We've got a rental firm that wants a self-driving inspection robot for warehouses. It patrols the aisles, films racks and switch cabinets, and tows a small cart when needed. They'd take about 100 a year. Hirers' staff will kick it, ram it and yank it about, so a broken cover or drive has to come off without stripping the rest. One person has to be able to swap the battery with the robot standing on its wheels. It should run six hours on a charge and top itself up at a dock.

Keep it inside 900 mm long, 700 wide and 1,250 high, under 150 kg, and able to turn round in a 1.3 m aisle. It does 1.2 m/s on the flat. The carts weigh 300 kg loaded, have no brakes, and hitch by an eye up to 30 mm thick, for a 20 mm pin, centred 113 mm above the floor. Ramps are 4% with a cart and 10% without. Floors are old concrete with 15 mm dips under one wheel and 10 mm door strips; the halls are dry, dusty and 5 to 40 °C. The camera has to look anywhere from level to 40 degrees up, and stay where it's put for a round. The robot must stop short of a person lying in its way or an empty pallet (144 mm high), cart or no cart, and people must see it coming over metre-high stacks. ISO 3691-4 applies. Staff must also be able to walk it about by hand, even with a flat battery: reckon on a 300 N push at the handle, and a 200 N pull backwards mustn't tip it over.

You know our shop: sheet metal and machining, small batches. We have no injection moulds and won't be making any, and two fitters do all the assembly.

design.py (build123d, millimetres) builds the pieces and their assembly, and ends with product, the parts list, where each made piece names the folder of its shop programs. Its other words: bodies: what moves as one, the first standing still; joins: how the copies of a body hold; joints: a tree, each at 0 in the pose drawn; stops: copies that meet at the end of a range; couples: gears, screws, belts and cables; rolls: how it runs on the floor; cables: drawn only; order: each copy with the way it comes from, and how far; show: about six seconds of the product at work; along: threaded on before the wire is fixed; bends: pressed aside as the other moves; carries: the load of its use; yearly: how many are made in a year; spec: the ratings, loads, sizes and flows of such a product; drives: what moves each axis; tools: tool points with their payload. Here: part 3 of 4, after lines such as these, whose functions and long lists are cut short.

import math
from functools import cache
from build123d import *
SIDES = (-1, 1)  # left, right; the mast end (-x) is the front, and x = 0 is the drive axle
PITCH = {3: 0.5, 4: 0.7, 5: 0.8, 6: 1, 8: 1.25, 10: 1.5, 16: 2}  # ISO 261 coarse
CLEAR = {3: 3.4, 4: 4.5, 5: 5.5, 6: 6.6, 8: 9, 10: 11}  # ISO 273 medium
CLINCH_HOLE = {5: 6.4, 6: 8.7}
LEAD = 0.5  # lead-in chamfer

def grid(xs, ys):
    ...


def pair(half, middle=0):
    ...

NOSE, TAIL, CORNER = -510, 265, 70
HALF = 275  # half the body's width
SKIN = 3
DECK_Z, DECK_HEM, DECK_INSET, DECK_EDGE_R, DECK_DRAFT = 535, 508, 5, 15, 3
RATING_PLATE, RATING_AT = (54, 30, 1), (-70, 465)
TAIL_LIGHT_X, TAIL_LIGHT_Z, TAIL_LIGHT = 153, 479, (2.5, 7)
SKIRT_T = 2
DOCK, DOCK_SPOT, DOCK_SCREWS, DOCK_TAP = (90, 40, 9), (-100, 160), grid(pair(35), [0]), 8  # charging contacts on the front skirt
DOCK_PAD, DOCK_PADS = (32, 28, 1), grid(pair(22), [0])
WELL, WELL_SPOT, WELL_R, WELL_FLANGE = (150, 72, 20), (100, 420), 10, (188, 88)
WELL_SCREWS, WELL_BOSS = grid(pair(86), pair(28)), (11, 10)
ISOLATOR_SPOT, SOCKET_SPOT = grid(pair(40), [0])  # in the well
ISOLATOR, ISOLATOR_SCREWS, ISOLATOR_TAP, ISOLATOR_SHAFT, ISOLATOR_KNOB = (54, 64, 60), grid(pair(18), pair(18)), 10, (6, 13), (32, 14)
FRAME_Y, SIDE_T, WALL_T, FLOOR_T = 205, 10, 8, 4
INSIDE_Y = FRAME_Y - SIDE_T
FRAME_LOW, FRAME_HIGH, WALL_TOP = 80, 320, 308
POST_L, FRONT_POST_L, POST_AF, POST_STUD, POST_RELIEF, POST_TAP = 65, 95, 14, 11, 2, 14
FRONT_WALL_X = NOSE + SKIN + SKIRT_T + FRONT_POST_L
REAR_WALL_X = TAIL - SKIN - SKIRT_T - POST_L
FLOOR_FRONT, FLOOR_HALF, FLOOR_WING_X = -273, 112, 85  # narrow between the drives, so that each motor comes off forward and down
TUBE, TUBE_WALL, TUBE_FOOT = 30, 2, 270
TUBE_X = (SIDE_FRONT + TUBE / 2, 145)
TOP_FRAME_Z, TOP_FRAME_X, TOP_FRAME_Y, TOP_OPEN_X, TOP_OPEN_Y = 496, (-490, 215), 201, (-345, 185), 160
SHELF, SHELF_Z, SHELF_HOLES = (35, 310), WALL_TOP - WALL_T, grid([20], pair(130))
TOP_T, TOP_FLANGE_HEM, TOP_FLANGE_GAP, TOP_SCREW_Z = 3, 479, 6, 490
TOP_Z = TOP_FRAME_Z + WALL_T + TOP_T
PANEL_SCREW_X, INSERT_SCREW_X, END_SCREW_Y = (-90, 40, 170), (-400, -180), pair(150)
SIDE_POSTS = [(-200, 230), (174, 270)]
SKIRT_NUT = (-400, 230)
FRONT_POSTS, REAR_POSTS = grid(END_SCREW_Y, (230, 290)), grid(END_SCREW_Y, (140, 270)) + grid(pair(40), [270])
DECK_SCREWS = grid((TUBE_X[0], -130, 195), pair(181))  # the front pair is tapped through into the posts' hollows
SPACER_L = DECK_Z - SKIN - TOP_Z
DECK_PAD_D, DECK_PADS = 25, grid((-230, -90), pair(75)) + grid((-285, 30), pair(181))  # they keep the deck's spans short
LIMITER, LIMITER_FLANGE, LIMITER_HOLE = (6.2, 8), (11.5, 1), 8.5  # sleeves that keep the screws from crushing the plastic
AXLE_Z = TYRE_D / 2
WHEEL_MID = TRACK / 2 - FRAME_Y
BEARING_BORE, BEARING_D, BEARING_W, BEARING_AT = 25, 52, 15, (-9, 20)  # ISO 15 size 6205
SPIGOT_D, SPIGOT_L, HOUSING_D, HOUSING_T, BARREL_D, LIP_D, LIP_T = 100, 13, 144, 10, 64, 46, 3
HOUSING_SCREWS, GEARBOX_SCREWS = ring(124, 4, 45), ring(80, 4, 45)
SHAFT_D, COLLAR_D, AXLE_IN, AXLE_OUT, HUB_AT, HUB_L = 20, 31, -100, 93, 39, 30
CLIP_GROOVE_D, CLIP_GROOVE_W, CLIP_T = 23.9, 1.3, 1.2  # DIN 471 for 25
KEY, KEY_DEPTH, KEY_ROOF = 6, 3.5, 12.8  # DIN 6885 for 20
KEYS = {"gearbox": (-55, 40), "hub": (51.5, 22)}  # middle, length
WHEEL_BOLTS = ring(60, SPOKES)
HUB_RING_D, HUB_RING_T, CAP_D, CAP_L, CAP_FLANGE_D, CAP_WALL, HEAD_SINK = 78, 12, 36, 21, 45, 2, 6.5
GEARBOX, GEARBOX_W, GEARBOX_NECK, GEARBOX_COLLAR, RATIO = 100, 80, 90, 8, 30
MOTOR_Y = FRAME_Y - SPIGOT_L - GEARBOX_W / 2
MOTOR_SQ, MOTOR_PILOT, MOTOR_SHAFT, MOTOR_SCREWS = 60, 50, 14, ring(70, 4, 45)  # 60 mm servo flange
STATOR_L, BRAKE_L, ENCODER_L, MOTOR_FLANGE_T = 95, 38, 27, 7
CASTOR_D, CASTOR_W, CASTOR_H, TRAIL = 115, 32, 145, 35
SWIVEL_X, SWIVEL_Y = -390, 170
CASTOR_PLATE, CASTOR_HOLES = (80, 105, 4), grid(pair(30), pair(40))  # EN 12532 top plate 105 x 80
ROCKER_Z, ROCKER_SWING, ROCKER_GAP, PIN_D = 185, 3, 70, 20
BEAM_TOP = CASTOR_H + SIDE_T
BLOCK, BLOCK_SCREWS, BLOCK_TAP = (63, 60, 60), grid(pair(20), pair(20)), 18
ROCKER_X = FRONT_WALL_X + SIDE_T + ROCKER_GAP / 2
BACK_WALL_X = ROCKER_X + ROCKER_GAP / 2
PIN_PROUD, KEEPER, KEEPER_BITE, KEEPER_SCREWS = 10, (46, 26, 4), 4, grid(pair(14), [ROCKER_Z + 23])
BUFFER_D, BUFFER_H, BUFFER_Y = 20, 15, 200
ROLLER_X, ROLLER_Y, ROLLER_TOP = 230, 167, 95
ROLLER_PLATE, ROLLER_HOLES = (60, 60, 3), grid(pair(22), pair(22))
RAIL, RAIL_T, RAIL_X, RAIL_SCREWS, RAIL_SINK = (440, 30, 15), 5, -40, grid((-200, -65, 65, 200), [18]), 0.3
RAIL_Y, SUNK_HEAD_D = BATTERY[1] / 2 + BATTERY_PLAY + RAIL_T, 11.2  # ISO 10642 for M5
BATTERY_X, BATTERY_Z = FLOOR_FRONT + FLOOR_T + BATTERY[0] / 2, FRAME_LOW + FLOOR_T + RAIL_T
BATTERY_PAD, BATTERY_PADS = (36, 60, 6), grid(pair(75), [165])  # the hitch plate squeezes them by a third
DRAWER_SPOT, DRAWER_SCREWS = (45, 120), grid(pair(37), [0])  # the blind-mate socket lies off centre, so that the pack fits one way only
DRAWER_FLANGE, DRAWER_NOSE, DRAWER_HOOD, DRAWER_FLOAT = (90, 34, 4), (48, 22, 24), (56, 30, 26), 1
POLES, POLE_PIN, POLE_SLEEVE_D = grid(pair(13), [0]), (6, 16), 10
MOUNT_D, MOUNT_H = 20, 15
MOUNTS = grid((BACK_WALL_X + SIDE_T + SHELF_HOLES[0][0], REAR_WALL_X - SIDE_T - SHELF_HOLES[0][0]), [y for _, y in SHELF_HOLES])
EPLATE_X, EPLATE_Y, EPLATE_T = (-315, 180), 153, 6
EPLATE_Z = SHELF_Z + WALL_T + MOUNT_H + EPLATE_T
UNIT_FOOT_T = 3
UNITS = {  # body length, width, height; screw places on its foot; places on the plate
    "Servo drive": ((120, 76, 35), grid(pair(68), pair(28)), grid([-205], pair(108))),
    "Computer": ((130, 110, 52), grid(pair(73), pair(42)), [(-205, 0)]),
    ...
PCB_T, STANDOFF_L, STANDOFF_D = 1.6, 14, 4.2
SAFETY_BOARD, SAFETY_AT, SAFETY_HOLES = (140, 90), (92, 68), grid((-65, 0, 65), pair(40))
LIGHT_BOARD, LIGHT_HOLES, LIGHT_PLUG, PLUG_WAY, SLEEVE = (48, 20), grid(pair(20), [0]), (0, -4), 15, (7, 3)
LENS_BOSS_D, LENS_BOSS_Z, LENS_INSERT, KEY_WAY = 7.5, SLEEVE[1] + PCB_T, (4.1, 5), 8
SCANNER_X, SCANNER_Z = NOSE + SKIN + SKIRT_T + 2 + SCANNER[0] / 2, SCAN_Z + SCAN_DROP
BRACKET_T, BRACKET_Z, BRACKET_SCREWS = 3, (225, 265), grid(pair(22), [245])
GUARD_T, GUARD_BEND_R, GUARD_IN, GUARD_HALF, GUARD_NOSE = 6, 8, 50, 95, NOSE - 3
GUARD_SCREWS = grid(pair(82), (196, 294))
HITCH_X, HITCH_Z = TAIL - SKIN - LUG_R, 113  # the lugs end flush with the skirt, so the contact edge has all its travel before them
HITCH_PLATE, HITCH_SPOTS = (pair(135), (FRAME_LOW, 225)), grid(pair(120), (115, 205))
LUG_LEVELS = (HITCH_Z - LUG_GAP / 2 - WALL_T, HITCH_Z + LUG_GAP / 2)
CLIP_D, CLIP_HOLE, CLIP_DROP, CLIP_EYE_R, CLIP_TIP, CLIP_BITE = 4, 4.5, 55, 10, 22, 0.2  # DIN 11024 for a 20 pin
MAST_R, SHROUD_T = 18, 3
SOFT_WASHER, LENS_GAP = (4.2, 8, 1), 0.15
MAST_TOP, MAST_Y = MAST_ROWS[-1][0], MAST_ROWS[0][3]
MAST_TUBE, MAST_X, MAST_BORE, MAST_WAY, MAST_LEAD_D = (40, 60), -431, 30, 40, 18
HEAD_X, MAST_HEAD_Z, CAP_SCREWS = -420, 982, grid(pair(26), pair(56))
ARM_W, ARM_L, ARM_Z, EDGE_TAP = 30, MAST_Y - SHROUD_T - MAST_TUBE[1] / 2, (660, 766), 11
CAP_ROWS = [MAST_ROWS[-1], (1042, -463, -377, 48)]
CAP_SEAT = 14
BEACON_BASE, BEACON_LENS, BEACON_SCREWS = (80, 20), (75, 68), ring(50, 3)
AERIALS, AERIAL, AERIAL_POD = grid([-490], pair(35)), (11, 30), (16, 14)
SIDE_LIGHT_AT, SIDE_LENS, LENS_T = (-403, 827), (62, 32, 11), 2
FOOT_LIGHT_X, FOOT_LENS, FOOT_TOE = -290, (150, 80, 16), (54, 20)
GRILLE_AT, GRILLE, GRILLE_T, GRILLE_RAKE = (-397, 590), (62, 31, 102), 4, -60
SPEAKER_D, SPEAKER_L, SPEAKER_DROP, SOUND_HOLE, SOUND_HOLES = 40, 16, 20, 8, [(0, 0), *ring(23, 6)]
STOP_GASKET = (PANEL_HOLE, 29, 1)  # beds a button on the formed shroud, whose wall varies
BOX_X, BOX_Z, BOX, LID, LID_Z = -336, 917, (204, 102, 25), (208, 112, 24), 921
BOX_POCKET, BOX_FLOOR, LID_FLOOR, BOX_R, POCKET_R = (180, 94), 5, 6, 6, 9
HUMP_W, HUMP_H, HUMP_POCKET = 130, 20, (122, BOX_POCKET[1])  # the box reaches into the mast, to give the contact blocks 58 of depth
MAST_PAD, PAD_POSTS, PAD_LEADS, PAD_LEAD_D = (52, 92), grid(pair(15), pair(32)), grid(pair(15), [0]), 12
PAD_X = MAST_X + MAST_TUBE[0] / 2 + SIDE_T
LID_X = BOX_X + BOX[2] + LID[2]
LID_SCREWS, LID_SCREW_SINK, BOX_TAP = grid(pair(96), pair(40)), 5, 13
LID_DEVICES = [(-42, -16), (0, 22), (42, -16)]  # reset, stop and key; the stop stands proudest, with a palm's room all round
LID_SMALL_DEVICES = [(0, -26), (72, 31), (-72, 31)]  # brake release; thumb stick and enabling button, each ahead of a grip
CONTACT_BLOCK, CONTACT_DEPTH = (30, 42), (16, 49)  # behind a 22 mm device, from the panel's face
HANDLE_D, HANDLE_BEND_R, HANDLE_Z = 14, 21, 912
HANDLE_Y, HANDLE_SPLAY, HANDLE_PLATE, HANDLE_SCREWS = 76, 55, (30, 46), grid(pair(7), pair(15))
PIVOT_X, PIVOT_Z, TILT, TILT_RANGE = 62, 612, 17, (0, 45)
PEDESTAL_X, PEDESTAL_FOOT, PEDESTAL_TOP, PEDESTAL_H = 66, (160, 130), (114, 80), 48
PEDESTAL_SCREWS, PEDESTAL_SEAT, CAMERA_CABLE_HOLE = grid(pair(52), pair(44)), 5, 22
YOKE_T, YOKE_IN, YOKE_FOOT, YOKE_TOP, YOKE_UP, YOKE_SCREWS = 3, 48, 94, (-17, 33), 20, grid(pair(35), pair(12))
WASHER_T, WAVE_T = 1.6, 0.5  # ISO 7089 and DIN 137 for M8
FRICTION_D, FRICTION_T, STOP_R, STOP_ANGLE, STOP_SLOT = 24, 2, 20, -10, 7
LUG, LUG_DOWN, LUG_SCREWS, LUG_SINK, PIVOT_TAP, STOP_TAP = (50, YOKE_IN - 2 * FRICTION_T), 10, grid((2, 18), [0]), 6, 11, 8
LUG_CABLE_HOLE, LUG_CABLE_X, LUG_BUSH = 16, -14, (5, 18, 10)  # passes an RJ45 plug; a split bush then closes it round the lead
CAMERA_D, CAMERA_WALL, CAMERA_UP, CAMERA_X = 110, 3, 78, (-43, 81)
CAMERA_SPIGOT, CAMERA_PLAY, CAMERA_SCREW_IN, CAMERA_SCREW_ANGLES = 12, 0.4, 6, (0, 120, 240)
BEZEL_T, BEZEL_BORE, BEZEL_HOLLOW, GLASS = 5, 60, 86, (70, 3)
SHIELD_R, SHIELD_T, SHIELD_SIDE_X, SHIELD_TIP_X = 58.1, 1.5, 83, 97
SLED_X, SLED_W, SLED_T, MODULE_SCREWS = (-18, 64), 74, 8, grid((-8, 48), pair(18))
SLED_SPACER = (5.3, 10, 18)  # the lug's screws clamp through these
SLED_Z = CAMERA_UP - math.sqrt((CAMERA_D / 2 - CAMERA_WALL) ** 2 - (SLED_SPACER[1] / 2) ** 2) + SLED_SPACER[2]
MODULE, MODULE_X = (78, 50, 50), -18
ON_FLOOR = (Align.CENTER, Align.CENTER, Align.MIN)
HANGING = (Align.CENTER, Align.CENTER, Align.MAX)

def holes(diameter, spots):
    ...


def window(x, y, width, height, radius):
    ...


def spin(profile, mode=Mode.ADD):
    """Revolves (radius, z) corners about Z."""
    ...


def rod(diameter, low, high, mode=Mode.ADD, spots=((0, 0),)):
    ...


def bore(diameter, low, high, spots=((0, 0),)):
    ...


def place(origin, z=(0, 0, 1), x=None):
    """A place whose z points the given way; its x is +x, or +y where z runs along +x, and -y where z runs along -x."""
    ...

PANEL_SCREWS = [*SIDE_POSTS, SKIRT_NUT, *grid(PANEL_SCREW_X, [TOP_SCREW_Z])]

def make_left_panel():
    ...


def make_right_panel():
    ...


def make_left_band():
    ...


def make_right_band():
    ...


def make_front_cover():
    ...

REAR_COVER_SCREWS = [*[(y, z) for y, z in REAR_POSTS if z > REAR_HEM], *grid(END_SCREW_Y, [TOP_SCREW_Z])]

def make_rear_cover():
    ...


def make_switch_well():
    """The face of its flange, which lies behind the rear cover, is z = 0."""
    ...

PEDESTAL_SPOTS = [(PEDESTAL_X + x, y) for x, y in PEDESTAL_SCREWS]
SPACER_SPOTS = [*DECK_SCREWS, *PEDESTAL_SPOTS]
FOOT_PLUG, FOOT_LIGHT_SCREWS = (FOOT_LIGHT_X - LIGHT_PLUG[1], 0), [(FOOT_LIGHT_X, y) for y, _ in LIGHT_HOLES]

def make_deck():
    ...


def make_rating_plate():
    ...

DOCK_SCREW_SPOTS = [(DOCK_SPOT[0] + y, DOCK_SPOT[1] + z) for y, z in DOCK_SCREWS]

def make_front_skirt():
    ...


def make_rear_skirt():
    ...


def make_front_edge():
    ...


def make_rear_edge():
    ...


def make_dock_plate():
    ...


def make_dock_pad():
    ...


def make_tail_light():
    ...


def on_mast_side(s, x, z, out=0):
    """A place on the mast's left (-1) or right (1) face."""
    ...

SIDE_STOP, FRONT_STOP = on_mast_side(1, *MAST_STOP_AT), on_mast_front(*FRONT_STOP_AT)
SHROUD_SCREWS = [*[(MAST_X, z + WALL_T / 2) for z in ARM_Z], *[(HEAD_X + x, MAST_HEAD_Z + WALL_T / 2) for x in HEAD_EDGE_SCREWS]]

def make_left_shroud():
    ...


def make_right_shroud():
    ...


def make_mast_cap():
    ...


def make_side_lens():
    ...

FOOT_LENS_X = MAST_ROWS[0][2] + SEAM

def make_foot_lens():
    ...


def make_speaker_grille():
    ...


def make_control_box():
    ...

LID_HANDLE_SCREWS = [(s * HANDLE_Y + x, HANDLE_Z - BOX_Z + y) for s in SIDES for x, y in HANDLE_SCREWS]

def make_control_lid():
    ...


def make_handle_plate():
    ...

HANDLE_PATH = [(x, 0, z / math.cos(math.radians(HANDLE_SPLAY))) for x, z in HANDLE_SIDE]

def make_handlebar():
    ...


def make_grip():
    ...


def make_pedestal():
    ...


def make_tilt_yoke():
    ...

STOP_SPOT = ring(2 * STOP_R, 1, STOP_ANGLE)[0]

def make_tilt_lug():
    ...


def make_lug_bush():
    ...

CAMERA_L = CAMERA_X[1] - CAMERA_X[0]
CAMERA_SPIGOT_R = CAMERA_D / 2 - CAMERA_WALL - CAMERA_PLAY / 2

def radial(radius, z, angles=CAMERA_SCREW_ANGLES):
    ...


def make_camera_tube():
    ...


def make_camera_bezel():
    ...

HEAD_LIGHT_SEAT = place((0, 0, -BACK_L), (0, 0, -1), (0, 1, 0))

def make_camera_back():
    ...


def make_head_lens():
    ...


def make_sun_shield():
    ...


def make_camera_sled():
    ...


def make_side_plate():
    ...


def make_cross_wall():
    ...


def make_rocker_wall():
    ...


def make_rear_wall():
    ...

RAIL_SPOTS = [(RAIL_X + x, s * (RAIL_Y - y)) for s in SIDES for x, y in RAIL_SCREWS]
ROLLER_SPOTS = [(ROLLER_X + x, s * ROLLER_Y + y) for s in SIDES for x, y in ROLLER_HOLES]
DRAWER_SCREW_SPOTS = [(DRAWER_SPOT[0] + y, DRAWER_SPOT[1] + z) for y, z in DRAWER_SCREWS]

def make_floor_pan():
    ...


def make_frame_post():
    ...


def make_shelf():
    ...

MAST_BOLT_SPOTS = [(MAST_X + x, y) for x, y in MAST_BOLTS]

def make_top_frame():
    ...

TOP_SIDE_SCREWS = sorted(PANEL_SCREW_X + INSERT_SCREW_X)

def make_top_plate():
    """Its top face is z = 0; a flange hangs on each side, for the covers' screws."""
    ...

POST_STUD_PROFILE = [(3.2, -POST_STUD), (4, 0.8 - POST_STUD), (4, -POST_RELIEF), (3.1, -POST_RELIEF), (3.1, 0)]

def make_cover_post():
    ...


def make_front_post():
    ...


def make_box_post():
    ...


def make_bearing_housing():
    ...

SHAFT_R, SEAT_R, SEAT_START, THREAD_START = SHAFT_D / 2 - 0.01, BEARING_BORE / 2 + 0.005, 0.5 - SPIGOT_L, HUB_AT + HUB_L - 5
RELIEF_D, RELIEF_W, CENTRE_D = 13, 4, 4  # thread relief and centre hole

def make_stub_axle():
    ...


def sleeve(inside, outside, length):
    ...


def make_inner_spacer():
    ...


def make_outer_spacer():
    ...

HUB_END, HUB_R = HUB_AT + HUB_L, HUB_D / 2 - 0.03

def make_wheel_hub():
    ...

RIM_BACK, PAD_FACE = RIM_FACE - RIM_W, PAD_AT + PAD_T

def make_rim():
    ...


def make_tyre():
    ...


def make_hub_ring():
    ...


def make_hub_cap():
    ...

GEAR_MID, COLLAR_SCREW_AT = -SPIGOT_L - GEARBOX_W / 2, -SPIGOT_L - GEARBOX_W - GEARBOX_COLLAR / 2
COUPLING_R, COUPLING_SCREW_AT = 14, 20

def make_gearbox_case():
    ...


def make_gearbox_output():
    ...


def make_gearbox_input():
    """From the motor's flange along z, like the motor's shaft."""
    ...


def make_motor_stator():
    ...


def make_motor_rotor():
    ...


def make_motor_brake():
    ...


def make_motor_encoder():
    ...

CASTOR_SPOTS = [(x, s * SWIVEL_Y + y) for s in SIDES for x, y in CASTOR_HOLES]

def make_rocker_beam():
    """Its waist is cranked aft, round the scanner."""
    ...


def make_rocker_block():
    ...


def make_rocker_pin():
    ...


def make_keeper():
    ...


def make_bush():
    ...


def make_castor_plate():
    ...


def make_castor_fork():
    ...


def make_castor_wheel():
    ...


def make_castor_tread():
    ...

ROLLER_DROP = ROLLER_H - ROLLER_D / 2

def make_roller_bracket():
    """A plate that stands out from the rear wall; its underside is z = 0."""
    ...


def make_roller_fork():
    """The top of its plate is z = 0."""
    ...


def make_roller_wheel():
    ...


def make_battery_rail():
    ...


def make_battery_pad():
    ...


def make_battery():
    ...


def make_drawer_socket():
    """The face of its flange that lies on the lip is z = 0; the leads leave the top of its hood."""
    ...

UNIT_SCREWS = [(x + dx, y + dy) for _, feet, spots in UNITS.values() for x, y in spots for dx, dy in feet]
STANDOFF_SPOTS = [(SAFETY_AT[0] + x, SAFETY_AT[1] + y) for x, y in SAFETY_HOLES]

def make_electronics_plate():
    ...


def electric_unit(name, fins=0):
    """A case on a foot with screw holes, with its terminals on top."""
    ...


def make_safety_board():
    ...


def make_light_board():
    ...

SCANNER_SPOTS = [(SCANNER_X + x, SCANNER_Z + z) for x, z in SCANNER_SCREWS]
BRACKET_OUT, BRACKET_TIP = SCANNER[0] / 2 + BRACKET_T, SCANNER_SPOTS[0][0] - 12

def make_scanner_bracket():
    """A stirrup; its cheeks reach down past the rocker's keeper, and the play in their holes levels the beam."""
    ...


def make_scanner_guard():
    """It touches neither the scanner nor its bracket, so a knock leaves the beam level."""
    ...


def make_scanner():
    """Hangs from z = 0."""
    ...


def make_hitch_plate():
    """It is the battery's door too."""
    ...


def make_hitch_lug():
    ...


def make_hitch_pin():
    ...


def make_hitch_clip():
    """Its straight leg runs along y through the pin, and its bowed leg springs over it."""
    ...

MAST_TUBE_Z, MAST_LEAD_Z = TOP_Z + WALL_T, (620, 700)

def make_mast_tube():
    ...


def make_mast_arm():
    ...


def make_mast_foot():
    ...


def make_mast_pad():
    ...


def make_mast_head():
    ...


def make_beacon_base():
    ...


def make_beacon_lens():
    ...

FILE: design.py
def make_aerial():
    with BuildPart() as part:
        spin([(0, -6), (2.5, -6), (2.5, 0), (AERIAL[0] / 2, 0), (AERIAL[0] / 2, AERIAL[1] - 2), (AERIAL[0] / 2 - 2, AERIAL[1]), (0, AERIAL[1])])
    return part.part


DEVICE_D, DEVICE_L, SMALL_D, SMALL_L = 22, 34, 16, 26
OPERATOR_L, TAIL_D, CATCH_D, CATCH_Z = 24, DEVICE_D - 4, 17, (-20, -18)  # a contact block snaps into a groove in its operator's tail


def panel_device(head, diameter=DEVICE_D, length=DEVICE_L):
    """A unit for a round panel hole: the panel's face is z = 0, and head is the outline above it."""
    with BuildPart() as part:
        spin([(0, -length), (diameter / 2 - 2, -length), (diameter / 2 - 2, -14), (diameter / 2, -14), (diameter / 2, 0), *head, (0, head[-1][1])])
    return part.part


def make_release_button():
    """It lies sunk in a guard collar."""
    return panel_device([(11, 0), (11, 6), (8, 6), (8, 2), (6, 2), (6, 3)], SMALL_D, SMALL_L)


def make_enabling_button():
    return panel_device([(10, 0), (10, 4), (8, 5), (8, 12), (6, 14)], SMALL_D, SMALL_L)


def make_thumb_stick():
    return panel_device([(10, 0), (10, 2), (3, 6), (3, 12), (7, 14), (7, 17)], SMALL_D, SMALL_L)


def operator(head):
    """The front part of a 22 mm button or switch."""
    with BuildPart() as part:
        add(panel_device(head, length=OPERATOR_L))
        bore(DEVICE_D, *CATCH_Z)
        rod(CATCH_D, *CATCH_Z)
    return part.part


def make_contact_block():
    """A carrier with up to three screw-terminal contacts; the panel's face is z = 0."""
    front, back = CONTACT_DEPTH
    with BuildPart() as part:
        with BuildSketch(Plane.XY.offset(-front)):
            RectangleRounded(*CONTACT_BLOCK, 2)
        extrude(amount=front - back)
        bore(TAIL_D + 0.1, -OPERATOR_L, CATCH_Z[0])
        bore(CATCH_D + 0.1, *CATCH_Z)
        bore(TAIL_D + 0.1, CATCH_Z[1], -front)
    return part.part


def make_stop_button():
    return operator([(14.5, 0), (14.5, 4), (10, 4), (10, 9), (20, 9), (20, 16), (15, 20)])


def make_push_button():
    return operator([(13.5, 0), (13.5, 2), (10, 3), (9, 3), (9, 4)])


def make_key_switch():
    with BuildPart() as part:
        add(operator([(14, 0), (14, 3), (12, 4)]))
        with Locations((0, 0, 4)):
            Box(3, 14, 6, align=ON_FLOOR)
    return part.part


def make_isolator():
    """Its mounting face is z = 0."""
    flats, length = ISOLATOR_SHAFT
    with BuildPart() as part:
        Box(*ISOLATOR, align=HANGING)
        fillet(part.edges().filter_by(Axis.Z), 3)
        Box(flats, flats, length, align=ON_FLOOR)
        bore(4, -ISOLATOR_TAP, 0, ISOLATOR_SCREWS)
        bore(3, length - 8, length)
    return part.part


KNOB_TOP = SKIN + ISOLATOR_KNOB[1]


def make_isolator_knob():
    (flats, length), diameter, low = ISOLATOR_SHAFT, ISOLATOR_KNOB[0], SKIN + 1
    with BuildPart() as part:
        rod(diameter, low, low + 3)
        with BuildSketch(Plane.XY.offset(low)):
            SlotOverall(diameter - 2, 11, rotation=90)
        extrude(amount=KNOB_TOP - low)
        Box(flats + 0.1, flats + 0.1, length, align=ON_FLOOR, mode=Mode.SUBTRACT)
        bore(CLEAR[3], length, KNOB_TOP)
    return part.part


def make_charge_socket():
    return panel_device([(15, 0), (15, 3), (12, 3), (12, 8)])


def make_speaker():
    with BuildPart() as part:
        spin([(0, -SPEAKER_L), (11, -SPEAKER_L), (11, -8), (SPEAKER_D / 2, -3), (SPEAKER_D / 2, 0), (SPEAKER_D / 2 - 3, 0), (0, -5)])
    return part.part


def make_camera_module():
    length, width, height = MODULE
    with BuildPart() as part:
        with Locations((MODULE_X + length / 2, 0)):
            Box(length, width, height, align=ON_FLOOR)
        with Locations(place((MODULE_X + length, 0, height / 2), (1, 0, 0))):
            Cylinder(22, 18, align=ON_FLOOR)
        bore(3, 0, 7, MODULE_SCREWS)
        with Locations(place((MODULE_X, 0, height / 2), (-1, 0, 0))):  # RJ45 socket
            Box(12, 8.5, 14, align=HANGING, mode=Mode.SUBTRACT)
    return part.part


def make_glass():
    with BuildPart() as part:
        rod(GLASS[0], 0, GLASS[1])
    return part.part


def make_bearing_outer():
    with BuildPart() as part:
        rod(BEARING_D, 0, BEARING_W)
        chamfer(part.edges().filter_by(GeomType.CIRCLE), 1)
        bore(33.8, 0, BEARING_W)
        bore(44, 0, 0.3)
        bore(44, BEARING_W - 0.3, BEARING_W)
    return part.part


def make_bearing_inner():
    with BuildPart() as part:
        rod(33.6, 0, BEARING_W)
        bore(BEARING_BORE, 0, BEARING_W)
        chamfer([e for e in part.edges().filter_by(GeomType.CIRCLE) if e.radius < BEARING_BORE / 2 + 1], 0.6)
    return part.part


def make_circlip():
    with BuildPart() as part:
        with BuildSketch():
            Circle(15)
            holes(CLIP_GROOVE_D, [(0, 0)])
            window(15, 0, 10, 3, 0)
        extrude(amount=CLIP_T)
    return part.part


def key(length):
    with BuildPart() as part:
        with BuildSketch():
            SlotOverall(length, KEY)
        extrude(amount=KEY)
    return part.part


def screw(size, length, head):
    """The head's bearing face is z = 0; head is its outline."""
    lead, top = min(0.12 * size, 0.6), head[-1][1]
    with BuildPart() as part:
        spin([(0, -length), (size / 2 - lead, -length), (size / 2, lead - length), (size / 2, 0), *head, (0, top)])
        with BuildSketch(Plane.XY.offset(top)):
            RegularPolygon(min(0.4 * size, 0.8 * head[-1][0]), 6, major_radius=False)
        extrude(amount=-0.55 * top, mode=Mode.SUBTRACT)
    return part.part


@cache
def cap_screw(size, length):  # ISO 4762
    r = {3: 5.5, 4: 7, 5: 8.5, 6: 10, 8: 13, 10: 16}[size] / 2
    return screw(size, length, [(r, 0), (r, 0.9 * size), (r - 0.1 * size, size)])


@cache
def button_screw(size, length):  # ISO 7380
    r, top = {3: 5.7, 4: 7.6, 5: 9.5, 6: 10.5, 8: 14}[size] / 2, 0.55 * size
    return screw(size, length, [(r, 0), (r, 0.15 * top), (0.9 * r, 0.4 * top), (0.7 * r, 0.75 * top), (0.42 * r, top)])


def sunk_screw(length):  # ISO 10642 M5; the top of its head is z = 0
    r, size = SUNK_HEAD_D / 2, 5
    with BuildPart() as part:
        spin([(0, -length), (size / 2 - LEAD, -length), (size / 2, LEAD - length), (size / 2, size / 2 - r), (r, 0), (0, 0)])
        with BuildSketch():
            RegularPolygon(1.5, 6, major_radius=False)
        extrude(amount=-2, mode=Mode.SUBTRACT)
    return part.part


def set_screw(size, length):  # ISO 4026
    with BuildPart() as part:
        spin([(0, -length), (0.35 * size, -length), (size / 2, 0.15 * size - length), (size / 2, 0), (0, 0)])
    return part.part


def nut(size, flats, height, collar=0):
    with BuildPart() as part:
        with BuildSketch():
            RegularPolygon(flats / 2, 6, major_radius=False)
        extrude(amount=height)
        if collar:
            spin([(0, height), (0.47 * flats, height), (0.4 * flats, height + collar), (0, height + collar)])
        bore(size, 0, height + collar)
    return part.part


def clinch_nut(size, outside, height):
    with BuildPart() as part:
        rod(outside, 0, height)
        rod(CLINCH_HOLE[size], -0.9, 0)
        bore(size, -0.9, height)
    return part.part


def heat_insert(size, length):
    with BuildPart() as part:
        rod(size + 1, -length, 0)
        bore(size, -length, 0)
    return part.part


def make_deck_pad():
    with BuildPart() as part:
        rod(DECK_PAD_D, 0, SPACER_L)
    return part.part


def make_deck_spacer():
    with BuildPart() as part:
        with BuildSketch():
            RegularPolygon(6.5, 6, major_radius=False)
        extrude(amount=SPACER_L)
        rod(6, -10, 0)
        bore(6, SPACER_L - 16, SPACER_L)
    return part.part


def limiter(length):
    with BuildPart() as part:
        rod(LIMITER_FLANGE[0], 0, LIMITER_FLANGE[1])
        rod(LIMITER[1], -length, 0)
        bore(LIMITER[0], -length, LIMITER_FLANGE[1])
    return part.part


def grommet(hole, length, wall=2):
    """Lines a hole from z = 0 down, with a lip at each end."""
    with BuildPart() as part:
        rod(hole, -length, 0)
        for low in (0, -length - wall):
            rod(hole + 2 * wall, low, low + wall)
        bore(hole - 2 * wall, -length - wall, wall)
    return part.part


def rubber_stud(diameter, height, stud, socket=0):
    with BuildPart() as part:
        rod(diameter, 0, height)
        rod(6, -stud, 0)
        if socket:
            bore(6, height - socket, height)
    return part.part


# Places

UP, DOWN, FORE, AFT = (0, 0, 1), (0, 0, -1), (-1, 0, 0), (1, 0, 0)
HOME = Location()
AXLES = [place((0, s * FRAME_Y, AXLE_Z), (0, s, 0)) for s in SIDES]
MOTORS = [place((-GEARBOX_NECK, s * MOTOR_Y, AXLE_Z), AFT) for s in SIDES]
CASTORS = [Pos(SWIVEL_X, s * SWIVEL_Y) for s in SIDES]
CASTOR_AXLES = [place((SWIVEL_X - TRAIL, s * SWIVEL_Y, CASTOR_D / 2), (0, s, 0)) for s in SIDES]
RAILS = [Pos(RAIL_X, s * RAIL_Y, FRAME_LOW + FLOOR_T) * Rot(0, 0, 90 + 90 * s) for s in SIDES]
ROLLER_AXLES = [(ROLLER_X, s * ROLLER_Y, ROLLER_TOP - ROLLER_DROP) for s in SIDES]
DRAWER_AT, DOCK_AT = place((FLOOR_FRONT, *DRAWER_SPOT), AFT), place((NOSE + SKIN, *DOCK_SPOT), FORE)
DROP_PIN_AT = Pos(HITCH_X, 0, LUG_LEVELS[1] + WALL_T)
CLIP_AT = DROP_PIN_AT * Pos(0, 0, -CLIP_DROP)
PCB_Z = EPLATE_Z - EPLATE_T + STANDOFF_L
BOX_AT = place((BOX_X, 0, BOX_Z), AFT)
LID_AT = BOX_AT * Pos(0, 0, BOX[2])
PAD_FACE_AT = place((PAD_X, 0, BOX_Z), AFT)
HANDLES = [Pos(LID_X, s * HANDLE_Y, HANDLE_Z) * Rot(-s * HANDLE_SPLAY, 0, 0) for s in SIDES]
GRIPS = [handle * place(HANDLE_PATH[-1], tuple(Vector(HANDLE_PATH[-1]) - Vector(HANDLE_PATH[-2])), (0, 1, 0)) for handle in HANDLES]
PIVOT = Pos(PIVOT_X, 0, PIVOT_Z)
HEAD = PIVOT * Rot(0, -TILT, 0)
TUBE_AT, BEZEL_AT = (HEAD * place((x, 0, CAMERA_UP), AFT, UP) for x in CAMERA_X)
LIGHT_SEATS = [place((FOOT_LIGHT_X, 0, DECK_Z), UP, (0, 1, 0)), *[on_mast_side(s, *SIDE_LIGHT_AT) for s in SIDES], TUBE_AT * HEAD_LIGHT_SEAT]
SPEAKER_SEATS = [on_mast_side(s, GRILLE_AT[0], GRILLE_AT[1] - SPEAKER_DROP, -SHROUD_T) for s in SIDES]
RESET_AT, BOX_STOP_AT, KEY_AT = (LID_AT * Pos(x, y, LID[2]) for x, y in LID_DEVICES)
SMALL_SEATS = RELEASE_AT, STICK_AT, ENABLE_AT = [LID_AT * Pos(x, y, LID[2]) for x, y in LID_SMALL_DEVICES]
WELL_AT = place((TAIL - SKIN, *WELL_SPOT), AFT)
ISOLATOR_AT, SOCKET_AT = WELL_AT * Pos(*ISOLATOR_SPOT, -WELL[2] - SKIN), WELL_AT * Pos(*SOCKET_SPOT, -WELL[2])
STOP_SEATS = [BOX_STOP_AT * Rot(0, 0, 90), *[seat * Pos(0, 0, STOP_GASKET[2]) for seat in (SIDE_STOP, FRONT_STOP)]]
DEVICE_SEATS = [(RESET_AT, LID_FLOOR), (BOX_STOP_AT, LID_FLOOR), (KEY_AT, LID_FLOOR), (SIDE_STOP, SHROUD_T), (SOCKET_AT, SKIN),
                (FRONT_STOP, SHROUD_T)]
TOP_SCREW_STATIONS = (CAMERA_SCREW_IN, CAMERA_L - CAMERA_SCREW_IN)


def on_axles(station, spots=((0, 0),)):
    return [axle * Pos(x, y, station) for axle in AXLES for x, y in spots]


def on_level(z, spots, way=UP, x0=0):
    return [place((x0 + x, y, z), way) for x, y in spots]


def on_wall(x, spots, way):
    return [place((x, y, z), way) for y, z in spots]


def on_sides(half, spots, out=1):
    return [place((x, s * half, z), (0, s * out, 0)) for s in SIDES for x, z in spots]


def on_pivot(half, spot=(0, 0)):
    return [HEAD * p for p in on_sides(half, [spot])]


def each(piece, places):
    return [p * piece for p in places]


if __name__ == "__main__":
    top_end_spots = grid(END_SCREW_Y, [TOP_SCREW_Z])
    assembly = Compound(children=[
        Pos(0, 0, FRAME_LOW) * make_floor_pan(),  # Floor pan-1

        *each(make_side_plate(), [place((0, y, 0), (0, -1, 0)) for y in (-INSIDE_Y, FRAME_Y)]),  # Side plate
        place((FRONT_WALL_X, 0, 0), AFT) * make_cross_wall(),  # Cross wall-1
        place((BACK_WALL_X, 0, 0), AFT) * make_rocker_wall(),  # Rocker wall-1
        place((REAR_WALL_X - SIDE_T, 0, 0), AFT) * make_rear_wall(),  # Rear wall-1
        *each(make_frame_post(), [Pos(x, s * (INSIDE_Y - TUBE / 2), TUBE_FOOT) for s in SIDES for x in TUBE_X]),  # Frame post
        *each(make_shelf(), [Pos(BACK_WALL_X + SIDE_T, 0, SHELF_Z), Pos(REAR_WALL_X - SIDE_T, 0, SHELF_Z) * Rot(0, 0, 180)]),  # Shelf
        Pos(0, 0, TOP_FRAME_Z) * make_top_frame(),  # Top frame-1
        *each(make_bearing_housing(), AXLES),  # Bearing housing
        *each(cap_screw(10, 20), on_axles(HOUSING_T, HOUSING_SCREWS)),  # Housing screw
        *each(make_bearing_outer(), [a * Pos(0, 0, z) for a in AXLES for z in BEARING_AT]),  # Bearing outer ring
        *each(make_bearing_inner(), [a * Pos(0, 0, z) for a in AXLES for z in BEARING_AT]),  # Bearing inner ring
        *each(make_outer_spacer(), on_axles(BEARING_AT[0] + BEARING_W)),  # Outer spacer
        *each(make_inner_spacer(), on_axles(BEARING_AT[0] + BEARING_W)),  # Inner spacer
        *each(make_stub_axle(), AXLES),  # Stub axle
        *each(make_circlip(), on_axles(BEARING_AT[0] - CLIP_T)),  # Circlip
        *each(key(KEYS["gearbox"][1]), [a * place((SHAFT_D / 2 - KEY_DEPTH, 0, KEYS["gearbox"][0]), AFT, UP) for a in AXLES]),  # Gearbox key
        *each(key(KEYS["hub"][1]), [a * place((SHAFT_D / 2 - KEY_DEPTH, 0, KEYS["hub"][0]), AFT, UP) for a in AXLES]),  # Hub key
        *each(make_wheel_hub(), AXLES),  # Wheel hub
        *each(sleeve(17, 30, 3), on_axles(HUB_END)),  # Axle washer
        *each(nut(16, 24, 14.8, 4.8), on_axles(HUB_END + 3)),  # Axle nut
        *each(make_rim(), AXLES),  # Rim
        *each(make_tyre(), on_axles(WHEEL_MID)),  # Tyre
        *each(make_hub_cap(), on_axles(PAD_FACE)),  # Hub cap
        *each(make_hub_ring(), on_axles(PAD_FACE)),  # Hub ring
        *each(cap_screw(6, 25), on_axles(PAD_FACE + HUB_RING_T - HEAD_SINK, WHEEL_BOLTS)),  # Wheel bolt
        *each(make_gearbox_case(), AXLES),  # Gearbox case
        *each(make_gearbox_output(), AXLES),  # Gearbox output
        *each(set_screw(5, 8), [place((0, s * (FRAME_Y + COLLAR_SCREW_AT), AXLE_Z + SHAFT_R + 8)) for s in SIDES]),  # Collar screw
        *each(make_gearbox_input(), MOTORS),  # Gearbox input
        *each(cap_screw(8, 35), on_axles(HOUSING_T, GEARBOX_SCREWS)),  # Gearbox screw
        *each(make_motor_stator(), MOTORS),  # Motor stator
        *each(make_motor_rotor(), MOTORS),  # Motor rotor
        *each(set_screw(4, 6), [m * place((0, MOTOR_SHAFT / 2 - 0.01 + 6, COUPLING_SCREW_AT), (0, 1, 0)) for m in MOTORS]),  # Coupling screw
        *each(make_motor_brake(), MOTORS),  # Motor brake
        *each(make_motor_encoder(), MOTORS),  # Motor encoder
        *each(cap_screw(5, 16), [m * p for m in MOTORS for p in on_level(-MOTOR_FLANGE_T, MOTOR_SCREWS, DOWN)]),  # Motor screw
        Pos(SWIVEL_X, 0, CASTOR_H) * make_rocker_beam(),  # Rocker beam-1
        Pos(ROCKER_X, 0, BEAM_TOP) * make_rocker_block(),  # Rocker block-1
        *each(cap_screw(8, 25), on_level(CASTOR_H, BLOCK_SCREWS, DOWN, ROCKER_X)),  # Block screw
        *each(make_bush(), [place((ROCKER_X + s * BLOCK[0] / 2, 0, ROCKER_Z), (s, 0, 0)) for s in SIDES]),  # Rocker bush
        *each(rubber_stud(BUFFER_D, BUFFER_H, 10), on_level(BEAM_TOP, grid([SWIVEL_X], pair(BUFFER_Y)))),  # Rocker buffer
        place((FRONT_WALL_X - PIN_PROUD, 0, ROCKER_Z), AFT, UP) * make_rocker_pin(),  # Rocker pin-1
        place((FRONT_WALL_X - KEEPER[2], 0, 0), AFT) * make_keeper(),  # Keeper-1
        *each(cap_screw(5, 12), on_wall(FRONT_WALL_X - KEEPER[2], KEEPER_SCREWS, FORE)),  # Keeper screw
        *each(make_castor_plate(), CASTORS),  # Castor plate
        *each(make_castor_fork(), CASTORS),  # Castor fork
        *each(make_castor_wheel(), CASTOR_AXLES),  # Castor wheel
        *each(make_castor_tread(), CASTOR_AXLES),  # Castor tread
        *each(button_screw(8, 12), on_level(CASTOR_H - CASTOR_PLATE[2], CASTOR_SPOTS, DOWN, SWIVEL_X)),  # Castor screw
        *each(make_roller_bracket(), [Pos(REAR_WALL_X, s * ROLLER_Y, ROLLER_TOP) for s in SIDES]),  # Roller bracket
        *each(make_roller_fork(), [Pos(ROLLER_X, s * ROLLER_Y, ROLLER_TOP) for s in SIDES]),  # Roller fork
        *each(make_roller_wheel(), [place(axle, (0, 1, 0)) for axle in ROLLER_AXLES]),  # Roller wheel
        *each(cap_screw(6, 10), on_level(ROLLER_TOP - ROLLER_PLATE[2], ROLLER_SPOTS, DOWN)),  # Roller screw
        *each(make_battery_rail(), RAILS),  # Battery rail
        *each(sunk_screw(10), on_level(BATTERY_Z - RAIL_SINK, RAIL_SPOTS)),  # Rail screw
        DRAWER_AT * make_drawer_socket(),  # Battery socket-1
        *each(sleeve(POLE_PIN[0], POLE_SLEEVE_D, DRAWER_NOSE[2] - 2), [DRAWER_AT * Pos(*spot) for spot in POLES]),  # Socket contact
        *each(cap_screw(5, 10), on_wall(FLOOR_FRONT - DRAWER_FLANGE[2], DRAWER_SCREW_SPOTS, FORE)),  # Socket screw
        Pos(BATTERY_X, 0, BATTERY_Z) * make_battery(),  # Battery-1
        *each(make_battery_pad(), on_wall(REAR_WALL_X, BATTERY_PADS, FORE)),  # Battery pad
        *each(rubber_stud(MOUNT_D, MOUNT_H, 8, 7), on_level(SHELF_Z + WALL_T, MOUNTS)),  # Rubber mount
        Pos(0, 0, EPLATE_Z) * make_electronics_plate(),  # Electronics plate-1
        *each(cap_screw(6, 12), on_level(EPLATE_Z, MOUNTS)),  # Mount screw
        *each(electric_unit("Servo drive"), on_level(EPLATE_Z, UNITS["Servo drive"][2])),  # Servo drive
        *each(electric_unit("Computer", 9), on_level(EPLATE_Z, UNITS["Computer"][2])),  # Computer
        *each(electric_unit("Safety controller"), on_level(EPLATE_Z, UNITS["Safety controller"][2])),  # Safety controller
        *each(electric_unit("Contactor"), on_level(EPLATE_Z, UNITS["Contactor"][2])),  # Contactor
        *each(electric_unit("Fuse holder"), on_level(EPLATE_Z, UNITS["Fuse holder"][2])),  # Fuse holder
        *each(electric_unit("Converter", 6), on_level(EPLATE_Z, UNITS["Converter"][2])),  # Converter
        *each(electric_unit("Minus bar"), on_level(EPLATE_Z, UNITS["Minus bar"][2])),  # Minus bar
        *each(electric_unit("Reserve battery"), on_level(EPLATE_Z, UNITS["Reserve battery"][2])),  # Reserve battery
        *each(cap_screw(4, 10), on_level(EPLATE_Z + UNIT_FOOT_T, UNIT_SCREWS)),  # Unit screw
        *each(sleeve(3, STANDOFF_D, STANDOFF_L), on_level(EPLATE_Z - EPLATE_T, STANDOFF_SPOTS)),  # Standoff
        Pos(*SAFETY_AT, PCB_Z) * make_safety_board(),  # Safety board-1
        *each(cap_screw(3, 8), on_level(PCB_Z + PCB_T, STANDOFF_SPOTS)),  # Standoff screw
        HOME * make_scanner_bracket(),  # Scanner bracket-1
        Pos(SCANNER_X, 0, SCANNER_Z) * make_scanner(),  # Scanner-1
        *each(cap_screw(5, 10), on_sides(BRACKET_OUT, SCANNER_SPOTS)),  # Scanner screw
        *each(cap_screw(5, 10), on_wall(FRONT_WALL_X - BRACKET_T, BRACKET_SCREWS, FORE)),  # Bracket screw
        HOME * make_scanner_guard(),  # Scanner guard-1
        *each(cap_screw(8, 16), on_wall(FRONT_WALL_X - GUARD_T, GUARD_SCREWS, FORE)),  # Guard screw
        place((REAR_WALL_X, 0, 0), AFT) * make_hitch_plate(),  # Hitch plate-1
        *each(make_hitch_lug(), [Pos(HITCH_X, 0, z) for z in LUG_LEVELS]),  # Hitch lug
        *each(cap_screw(10, 20), on_wall(REAR_WALL_X + WALL_T, HITCH_SPOTS, AFT)),  # Hitch bolt
        DROP_PIN_AT * make_hitch_pin(),  # Hitch pin-1
        CLIP_AT * make_hitch_clip(),  # Hitch clip-1
        *each(make_front_post(), on_wall(FRONT_WALL_X, FRONT_POSTS, FORE)),  # Front post
        *each(make_cover_post(), on_sides(FRAME_Y, SIDE_POSTS) + on_wall(REAR_WALL_X, REAR_POSTS, AFT)),  # Cover post
        *each(make_box_post(), [PAD_FACE_AT * Pos(*spot) for spot in PAD_POSTS]),  # Box post
        Pos(0, 0, TOP_Z) * make_top_plate(),  # Top plate-1
        *each(clinch_nut(5, 8.7, 2), on_sides(HALF - SKIN - TOP_T, grid(TOP_SIDE_SCREWS, [TOP_SCREW_Z]), -1)),  # Flange nut
        *each(clinch_nut(5, 8.7, 2), on_wall(NOSE + SKIN + TOP_T, top_end_spots, AFT) + on_wall(TAIL - SKIN - TOP_T, top_end_spots, FORE)),  # Flange nut
        *each(clinch_nut(6, 11, 4), on_level(TOP_Z - TOP_T, PEDESTAL_SPOTS, DOWN)),  # Pedestal nut
        *each(grommet(CAMERA_CABLE_HOLE, TOP_T), on_level(TOP_Z, [(PIVOT_X, 0), FOOT_PLUG])),  # Top grommet
        *each(make_deck_pad(), on_level(TOP_Z, DECK_PADS)),  # Deck pad
        *each(make_deck_spacer(), on_level(TOP_Z, SPACER_SPOTS)),  # Deck spacer
        HOME * make_front_skirt(),  # Front skirt-1
        *each(clinch_nut(5, 8.7, 2), on_sides(HALF - SKIN - SKIRT_T, [SKIRT_NUT], -1)),  # Skirt nut
        HOME * make_rear_skirt(),  # Rear skirt-1
        HOME * make_front_edge(),  # Front contact edge-1
        HOME * make_rear_edge(),  # Rear contact edge-1
        DOCK_AT * make_dock_plate(),  # Dock plate-1
        *each(make_dock_pad(), [DOCK_AT * Pos(x, y, DOCK[2]) for x, y in DOCK_PADS]),  # Dock pad
        *each(button_screw(5, 8), on_wall(NOSE + SKIN + SKIRT_T, DOCK_SCREW_SPOTS, AFT)),  # Dock screw
        HOME * make_left_panel(),  # Left panel-1
        HOME * make_right_panel(),  # Right panel-1
        *each(make_tail_light(), [Pos(0, 0, TAIL_LIGHT_Z) * Rot(a, 0, 0) for a in (0, 180)]),  # Tail light
        place((RATING_AT[0], -HALF, RATING_AT[1]), (0, -1, 0)) * make_rating_plate(),  # Rating plate-1
        place((NOSE, 0, 0), AFT) * make_front_cover(),  # Front cover-1
        place((TAIL - SKIN, 0, 0), AFT) * make_rear_cover(),  # Rear cover-1
        HOME * make_left_band(),  # Left band-1
        HOME * make_right_band(),  # Right band-1
        *each(button_screw(5, 10), on_sides(HALF, PANEL_SCREWS) + on_wall(NOSE, FRONT_POSTS, FORE) + on_wall(TAIL, REAR_COVER_SCREWS, AFT)),  # Cover screw
        *each(button_screw(5, 10), on_sides(HALF, grid(INSERT_SCREW_X, [TOP_SCREW_Z])) + on_wall(NOSE, top_end_spots, FORE)),  # Insert screw
        *each(button_screw(5, 10), on_wall(TAIL - SKIN, [p for p in REAR_POSTS if p not in REAR_COVER_SCREWS], AFT)),  # Skirt screw
        WELL_AT * make_switch_well(),  # Switch well-1
        *each(heat_insert(4, 8), [WELL_AT * Pos(*spot) for spot in WELL_SCREWS]),  # Well insert
        *each(button_screw(4, 10), [WELL_AT * Pos(*spot, SKIN) for spot in WELL_SCREWS]),  # Well screw
        ISOLATOR_AT * make_isolator(),  # Isolator-1
        *each(button_screw(4, 12), [ISOLATOR_AT * Pos(x, y, SKIN) for x, y in ISOLATOR_SCREWS]),  # Isolator screw
        ISOLATOR_AT * make_isolator_knob(),  # Isolator knob-1
        ISOLATOR_AT * Pos(0, 0, KNOB_TOP) * button_screw(3, 10),  # Knob screw-1
        SOCKET_AT * make_charge_socket(),  # Charge socket-1
        HOME * make_deck(),  # Deck-1
        *each(limiter(SKIN), on_level(DECK_Z, DECK_SCREWS)),  # Deck sleeve
        *each(button_screw(6, 12), on_level(DECK_Z + LIMITER_FLANGE[1], DECK_SCREWS)),  # Deck screw
        Pos(MAST_X, 0, TOP_Z) * make_mast_foot(),  # Mast foot-1
        Pos(MAST_X, 0, MAST_TUBE_Z) * make_mast_tube(),  # Mast tube-1
        PAD_FACE_AT * Pos(0, 0, -SIDE_T) * make_mast_pad(),  # Mast pad-1
        Pos(HEAD_X, 0, MAST_HEAD_Z) * make_mast_head(),  # Mast head-1
        *each(grommet(MAST_LEAD_D, TUBE_WALL), on_wall(MAST_X + MAST_TUBE[0] / 2, grid([0], MAST_LEAD_Z), AFT)),  # Mast grommet
        *each(grommet(PAD_LEAD_D, SIDE_T + TUBE_WALL, 1.5), [PAD_FACE_AT * Pos(*spot) for spot in PAD_LEADS]),  # Pad grommet
        *each(grommet(PAD_LEAD_D, BOX_FLOOR, 1.5), [BOX_AT * Pos(x, y, BOX_FLOOR - HUMP_H) for x, y in PAD_LEADS]),  # Box grommet
        Pos(MAST_X, 0, MAST_TUBE_Z) * grommet(MAST_BORE, WALL_T),  # Foot grommet-1
        *each(cap_screw(8, 20), on_level(MAST_TUBE_Z, MAST_BOLT_SPOTS)),  # Mast bolt
        *each(make_mast_arm(), [Pos(MAST_X, s * MAST_TUBE[1] / 2, z) * Rot(0, 0, 90 - 90 * s) for s in SIDES for z in ARM_Z]),  # Mast arm
        HOME * make_left_shroud(),  # Left shroud-1
        HOME * make_right_shroud(),  # Right shroud-1
        *each(sleeve(*SOFT_WASHER), [on_mast_side(s, *spot) for s in SIDES for spot in SHROUD_SCREWS]),  # Shroud washer
        *each(button_screw(4, 12), [on_mast_side(s, *spot, SOFT_WASHER[2]) for s in SIDES for spot in SHROUD_SCREWS]),  # Shroud screw
        *each(make_light_board(), [seat * Pos(0, 0, SLEEVE[1]) for seat in LIGHT_SEATS]),  # Light board
        *each(sleeve(3.2, *SLEEVE), [seat * Pos(*spot) for seat in LIGHT_SEATS for spot in LIGHT_HOLES]),  # Board spacer
        *each(button_screw(3, 12), [seat * place((*spot, -SKIN), DOWN) for seat in LIGHT_SEATS for spot in LIGHT_HOLES]),  # Board screw
        *each(heat_insert(3, 4), [seat * place((*spot, LENS_BOSS_Z), DOWN) for seat in LIGHT_SEATS for spot in LIGHT_HOLES]),  # Lens insert
        Pos(FOOT_LENS_X, 0, DECK_Z) * make_foot_lens(),  # Foot lens-1
        *each(make_side_lens(), LIGHT_SEATS[1:3]),  # Side lens
        *each(make_speaker(), SPEAKER_SEATS),  # Speaker
        *each(make_speaker_grille(), [on_mast_side(s, *GRILLE_AT) for s in SIDES]),  # Speaker grille
        HOME * make_mast_cap(),  # Mast cap-1
        *each(cap_screw(5, 35), on_level(MAST_TOP + CAP_SEAT, CAP_SCREWS, UP, HEAD_X)),  # Cap screw
        Pos(HEAD_X, 0, CAP_ROWS[1][0]) * make_beacon_base(),  # Beacon base-1
        Pos(HEAD_X, 0, CAP_ROWS[1][0] + BEACON_BASE[1]) * make_beacon_lens(),  # Beacon lens-1
        *each(cap_screw(4, 12), on_level(CAP_ROWS[1][0] - SHROUD_T, BEACON_SCREWS, DOWN, HEAD_X)),  # Beacon screw
        *each(heat_insert(5, 8), on_level(MAST_TOP + AERIAL_POD[1], AERIALS)),  # Aerial insert
        *each(make_aerial(), on_level(MAST_TOP + AERIAL_POD[1], AERIALS)),  # Aerial
        BOX_AT * make_control_box(),  # Control box-1
        *each(cap_screw(5, 16), [BOX_AT * Pos(x, y, BOX_FLOOR - HUMP_H) for x, y in PAD_POSTS]),  # Box screw
        LID_AT * make_control_lid(),  # Control lid-1
        *each(cap_screw(4, 30), [LID_AT * Pos(x, y, LID[2] - LID_SCREW_SINK) for x, y in LID_SCREWS]),  # Lid screw
        *each(sleeve(*STOP_GASKET), [SIDE_STOP, FRONT_STOP]),  # Stop gasket
        *each(make_stop_button(), STOP_SEATS),  # Stop button
        RESET_AT * make_push_button(),  # Reset button-1
        KEY_AT * make_key_switch(),  # Key switch-1
        *each(make_contact_block(), STOP_SEATS),  # Stop contact block
        RESET_AT * make_contact_block(),  # Reset contact block-1
        KEY_AT * make_contact_block(),  # Key contact block-1
        *each(nut(DEVICE_D, 26, 4), [seat * place((0, 0, -wall), DOWN) for seat, wall in DEVICE_SEATS]),  # Panel nut
        RELEASE_AT * make_release_button(),  # Release button-1
        STICK_AT * make_thumb_stick(),  # Thumb stick-1
        ENABLE_AT * make_enabling_button(),  # Enabling button-1
        *each(nut(SMALL_D, 19, 3), [seat * place((0, 0, -LID_FLOOR), DOWN) for seat in SMALL_SEATS]),  # Small panel nut
        *each(make_handle_plate(), on_wall(LID_X, grid(pair(HANDLE_Y), [HANDLE_Z]), AFT)),  # Handle plate
        *each(cap_screw(5, 12), [LID_AT * p for p in on_level(LID[2] - LID_FLOOR, LID_HANDLE_SCREWS, DOWN)]),  # Handle screw
        *each(make_handlebar(), HANDLES),  # Handlebar
        *each(make_grip(), GRIPS),  # Grip
        Pos(PEDESTAL_X, 0, DECK_Z) * make_pedestal(),  # Pedestal-1
        *each(limiter(SKIN + PEDESTAL_SEAT), on_level(DECK_Z + PEDESTAL_SEAT, PEDESTAL_SPOTS)),  # Pedestal sleeve
        *each(button_screw(6, 16), on_level(DECK_Z + PEDESTAL_SEAT + LIMITER_FLANGE[1], PEDESTAL_SPOTS)),  # Pedestal screw
        *each(heat_insert(5, 8), on_level(DECK_Z + PEDESTAL_H, YOKE_SCREWS, UP, PIVOT_X)),  # Yoke insert
        PIVOT * make_tilt_yoke(),  # Tilt yoke-1
        *each(button_screw(5, 10), on_level(DECK_Z + PEDESTAL_H + YOKE_T, YOKE_SCREWS, UP, PIVOT_X)),  # Yoke screw
        HEAD * make_tilt_lug(),  # Tilt lug-1
        HEAD * Pos(LUG_CABLE_X, 0, -LUG_DOWN) * make_lug_bush(),  # Lug bush-1
        *each(sleeve(8.4, FRICTION_D, FRICTION_T), on_pivot(LUG[1] / 2)),  # Friction washer
        *each(sleeve(8.4, 16, WASHER_T), on_pivot(YOKE_IN / 2 + YOKE_T)),  # Pivot washer
        *each(sleeve(8.4, 16, WAVE_T), on_pivot(YOKE_IN / 2 + YOKE_T + WASHER_T)),  # Wave washer
        *each(button_screw(8, 16), on_pivot(YOKE_IN / 2 + YOKE_T + WASHER_T + WAVE_T)),  # Pivot screw
        *each(cap_screw(4, 6), on_pivot(LUG[1] / 2, STOP_SPOT)),  # Tilt stop
        TUBE_AT * make_camera_tube(),  # Camera tube-1
        *each(sleeve(*SLED_SPACER), [HEAD * p for p in on_level(SLED_Z, LUG_SCREWS, DOWN)]),  # Sled spacer
        HEAD * Pos(0, 0, SLED_Z) * make_camera_sled(),  # Camera sled-1
        *each(cap_screw(5, 55), [HEAD * p for p in on_level(LUG_SINK - LUG_DOWN, LUG_SCREWS, DOWN)]),  # Lug screw
        HEAD * Pos(0, 0, SLED_Z + SLED_T) * make_camera_module(),  # Camera module-1
        *each(cap_screw(3, 12), [HEAD * p for p in on_level(SLED_Z, MODULE_SCREWS, DOWN)]),  # Module screw
        BEZEL_AT * make_camera_bezel(),  # Camera bezel-1
        BEZEL_AT * Pos(0, 0, BEZEL_T - GLASS[1]) * make_glass(),  # Camera glass-1
        TUBE_AT * make_camera_back(),  # Camera back-1
        *each(heat_insert(3, 6), [TUBE_AT * p for p in radial(CAMERA_SPIGOT_R - 0.1, CAMERA_SCREW_IN)]),  # Back insert

        LIGHT_SEATS[3] * make_head_lens(),  # Head lens-1
        *each(button_screw(3, 10), [TUBE_AT * p for z in TOP_SCREW_STATIONS for p in radial(CAMERA_D / 2, z, CAMERA_SCREW_ANGLES[1:])]),  # Tube screw
        *each(sleeve(3.2, *SLEEVE), [TUBE_AT * radial(CAMERA_D / 2, z)[0] for z in TOP_SCREW_STATIONS]),  # Shield spacer
        TUBE_AT * make_sun_shield(),  # Sun shield-1
        *each(button_screw(3, 16), [TUBE_AT * radial(SHIELD_R + SHIELD_T, z)[0] for z in TOP_SCREW_STATIONS]),  # Shield screw
    ])


# Pieces

WHITE, BLACK, GLOSS, GREEN = "#eeeeee paint", "#161616 paint", "#111214 plastic", "#19e6b4 plastic"
STEEL, ALUMINIUM, FRAME_PAINT = "mild steel S235", "aluminium 6061-T6", "#222326 paint"


def thread(size, start, end, male=False, pitch=None):
    return {"male": male, "d": size, "pitch": pitch or PITCH[size], "from": list(start), "to": list(end)}


def through(size, spots, depth, low=0):
    return [thread(size, (x, y, low + depth), (x, y, low)) for x, y in spots]


MADE = {
    **{name: (STEEL, FRAME_PAINT) for name in ("Floor pan", "Side plate", "Cross wall", "Rocker wall", "Rear wall", "Frame post", "Shelf", "Top frame",
                                               "Rocker beam", "Mast foot", "Mast tube", "Mast pad", "Mast head", "Mast arm",
                                               "Roller bracket")},
    **{name: (STEEL, BLACK) for name in ("Front skirt", "Rear skirt", "Handle plate", "Handlebar", "Scanner guard")},
    **{name: (STEEL, "zinc steel") for name in ("Keeper", "Hitch plate", "Hitch lug")},
    **{name: ("steel C45", "blackened steel") for name in ("Bearing housing", "Wheel hub", "Inner spacer", "Outer spacer")},
    **{name: (ALUMINIUM, "aluminium") for name in ("Hub cap", "Rocker block", "Electronics plate", "Tilt lug", "Camera sled")},
    **{name: (ALUMINIUM, BLACK) for name in ("Hub ring", "Control box", "Control lid")},
    **{name: ("aluminium 5052-H32", "aluminium") for name in ("Top plate", "Scanner bracket")},
    **{name: ("ABS", "#eeeeee plastic") for name in ("Left panel", "Right panel", "Front cover", "Rear cover", "Left shroud", "Right shroud")},
    "Camera back": ("PA12", WHITE),
    **{name: ("PA12", BLACK) for name in ("Mast cap", "Speaker grille", "Pedestal", "Switch well")},
    **{name: ("resin", GREEN) for name in ("Foot lens", "Side lens", "Head lens")},
    **{name: ("FR4", "green plastic") for name in ("Safety board", "Light board")},
    "Stub axle": ("alloy steel 42CrMo4", "blackened steel"), "Rocker pin": ("steel C45", "blackened steel"), "Hitch pin": ("steel C45", "zinc steel"),
    **{name: ("free-cutting steel 11SMnPb30", "zinc steel") for name in ("Cover post", "Front post", "Box post")},
    "Rim": ("aluminium A356", "aluminium"), "Battery pad": ("foam", "black rubber"), "Battery rail": ("HDPE", "black plastic"),
    "Deck": ("ABS", GLOSS), "Left band": ("ABS", GLOSS), "Right band": ("ABS", GLOSS), "Rating plate": ("aluminium 5052-H32", "#9a9ea2 paint"),
    "Tilt yoke": ("stainless steel 304", "stainless steel"), "Camera tube": ("aluminium 6063-T6", "#d8d8d8 paint"),
    "Camera bezel": (ALUMINIUM, "#d8d8d8 paint"), "Sun shield": ("aluminium 5052-H32", WHITE),
}
MADE_THREADS = {
    **{name: [thread(8, (0, 0, POST_STUD_PROFILE[2][1]), (0, 0, -POST_STUD), True)] for name in ("Cover post", "Front post", "Box post")},
    "Stub axle": [thread(16, (0, 0, AXLE_OUT), (0, 0, THREAD_START + RELIEF_W), True)],
    "Side plate": through(8, SIDE_POSTS, SIDE_T), "Cross wall": through(8, FRONT_POSTS, SIDE_T),
    "Rear wall": through(8, REAR_POSTS, SIDE_T), "Mast pad": through(8, PAD_POSTS, SIDE_T),
}
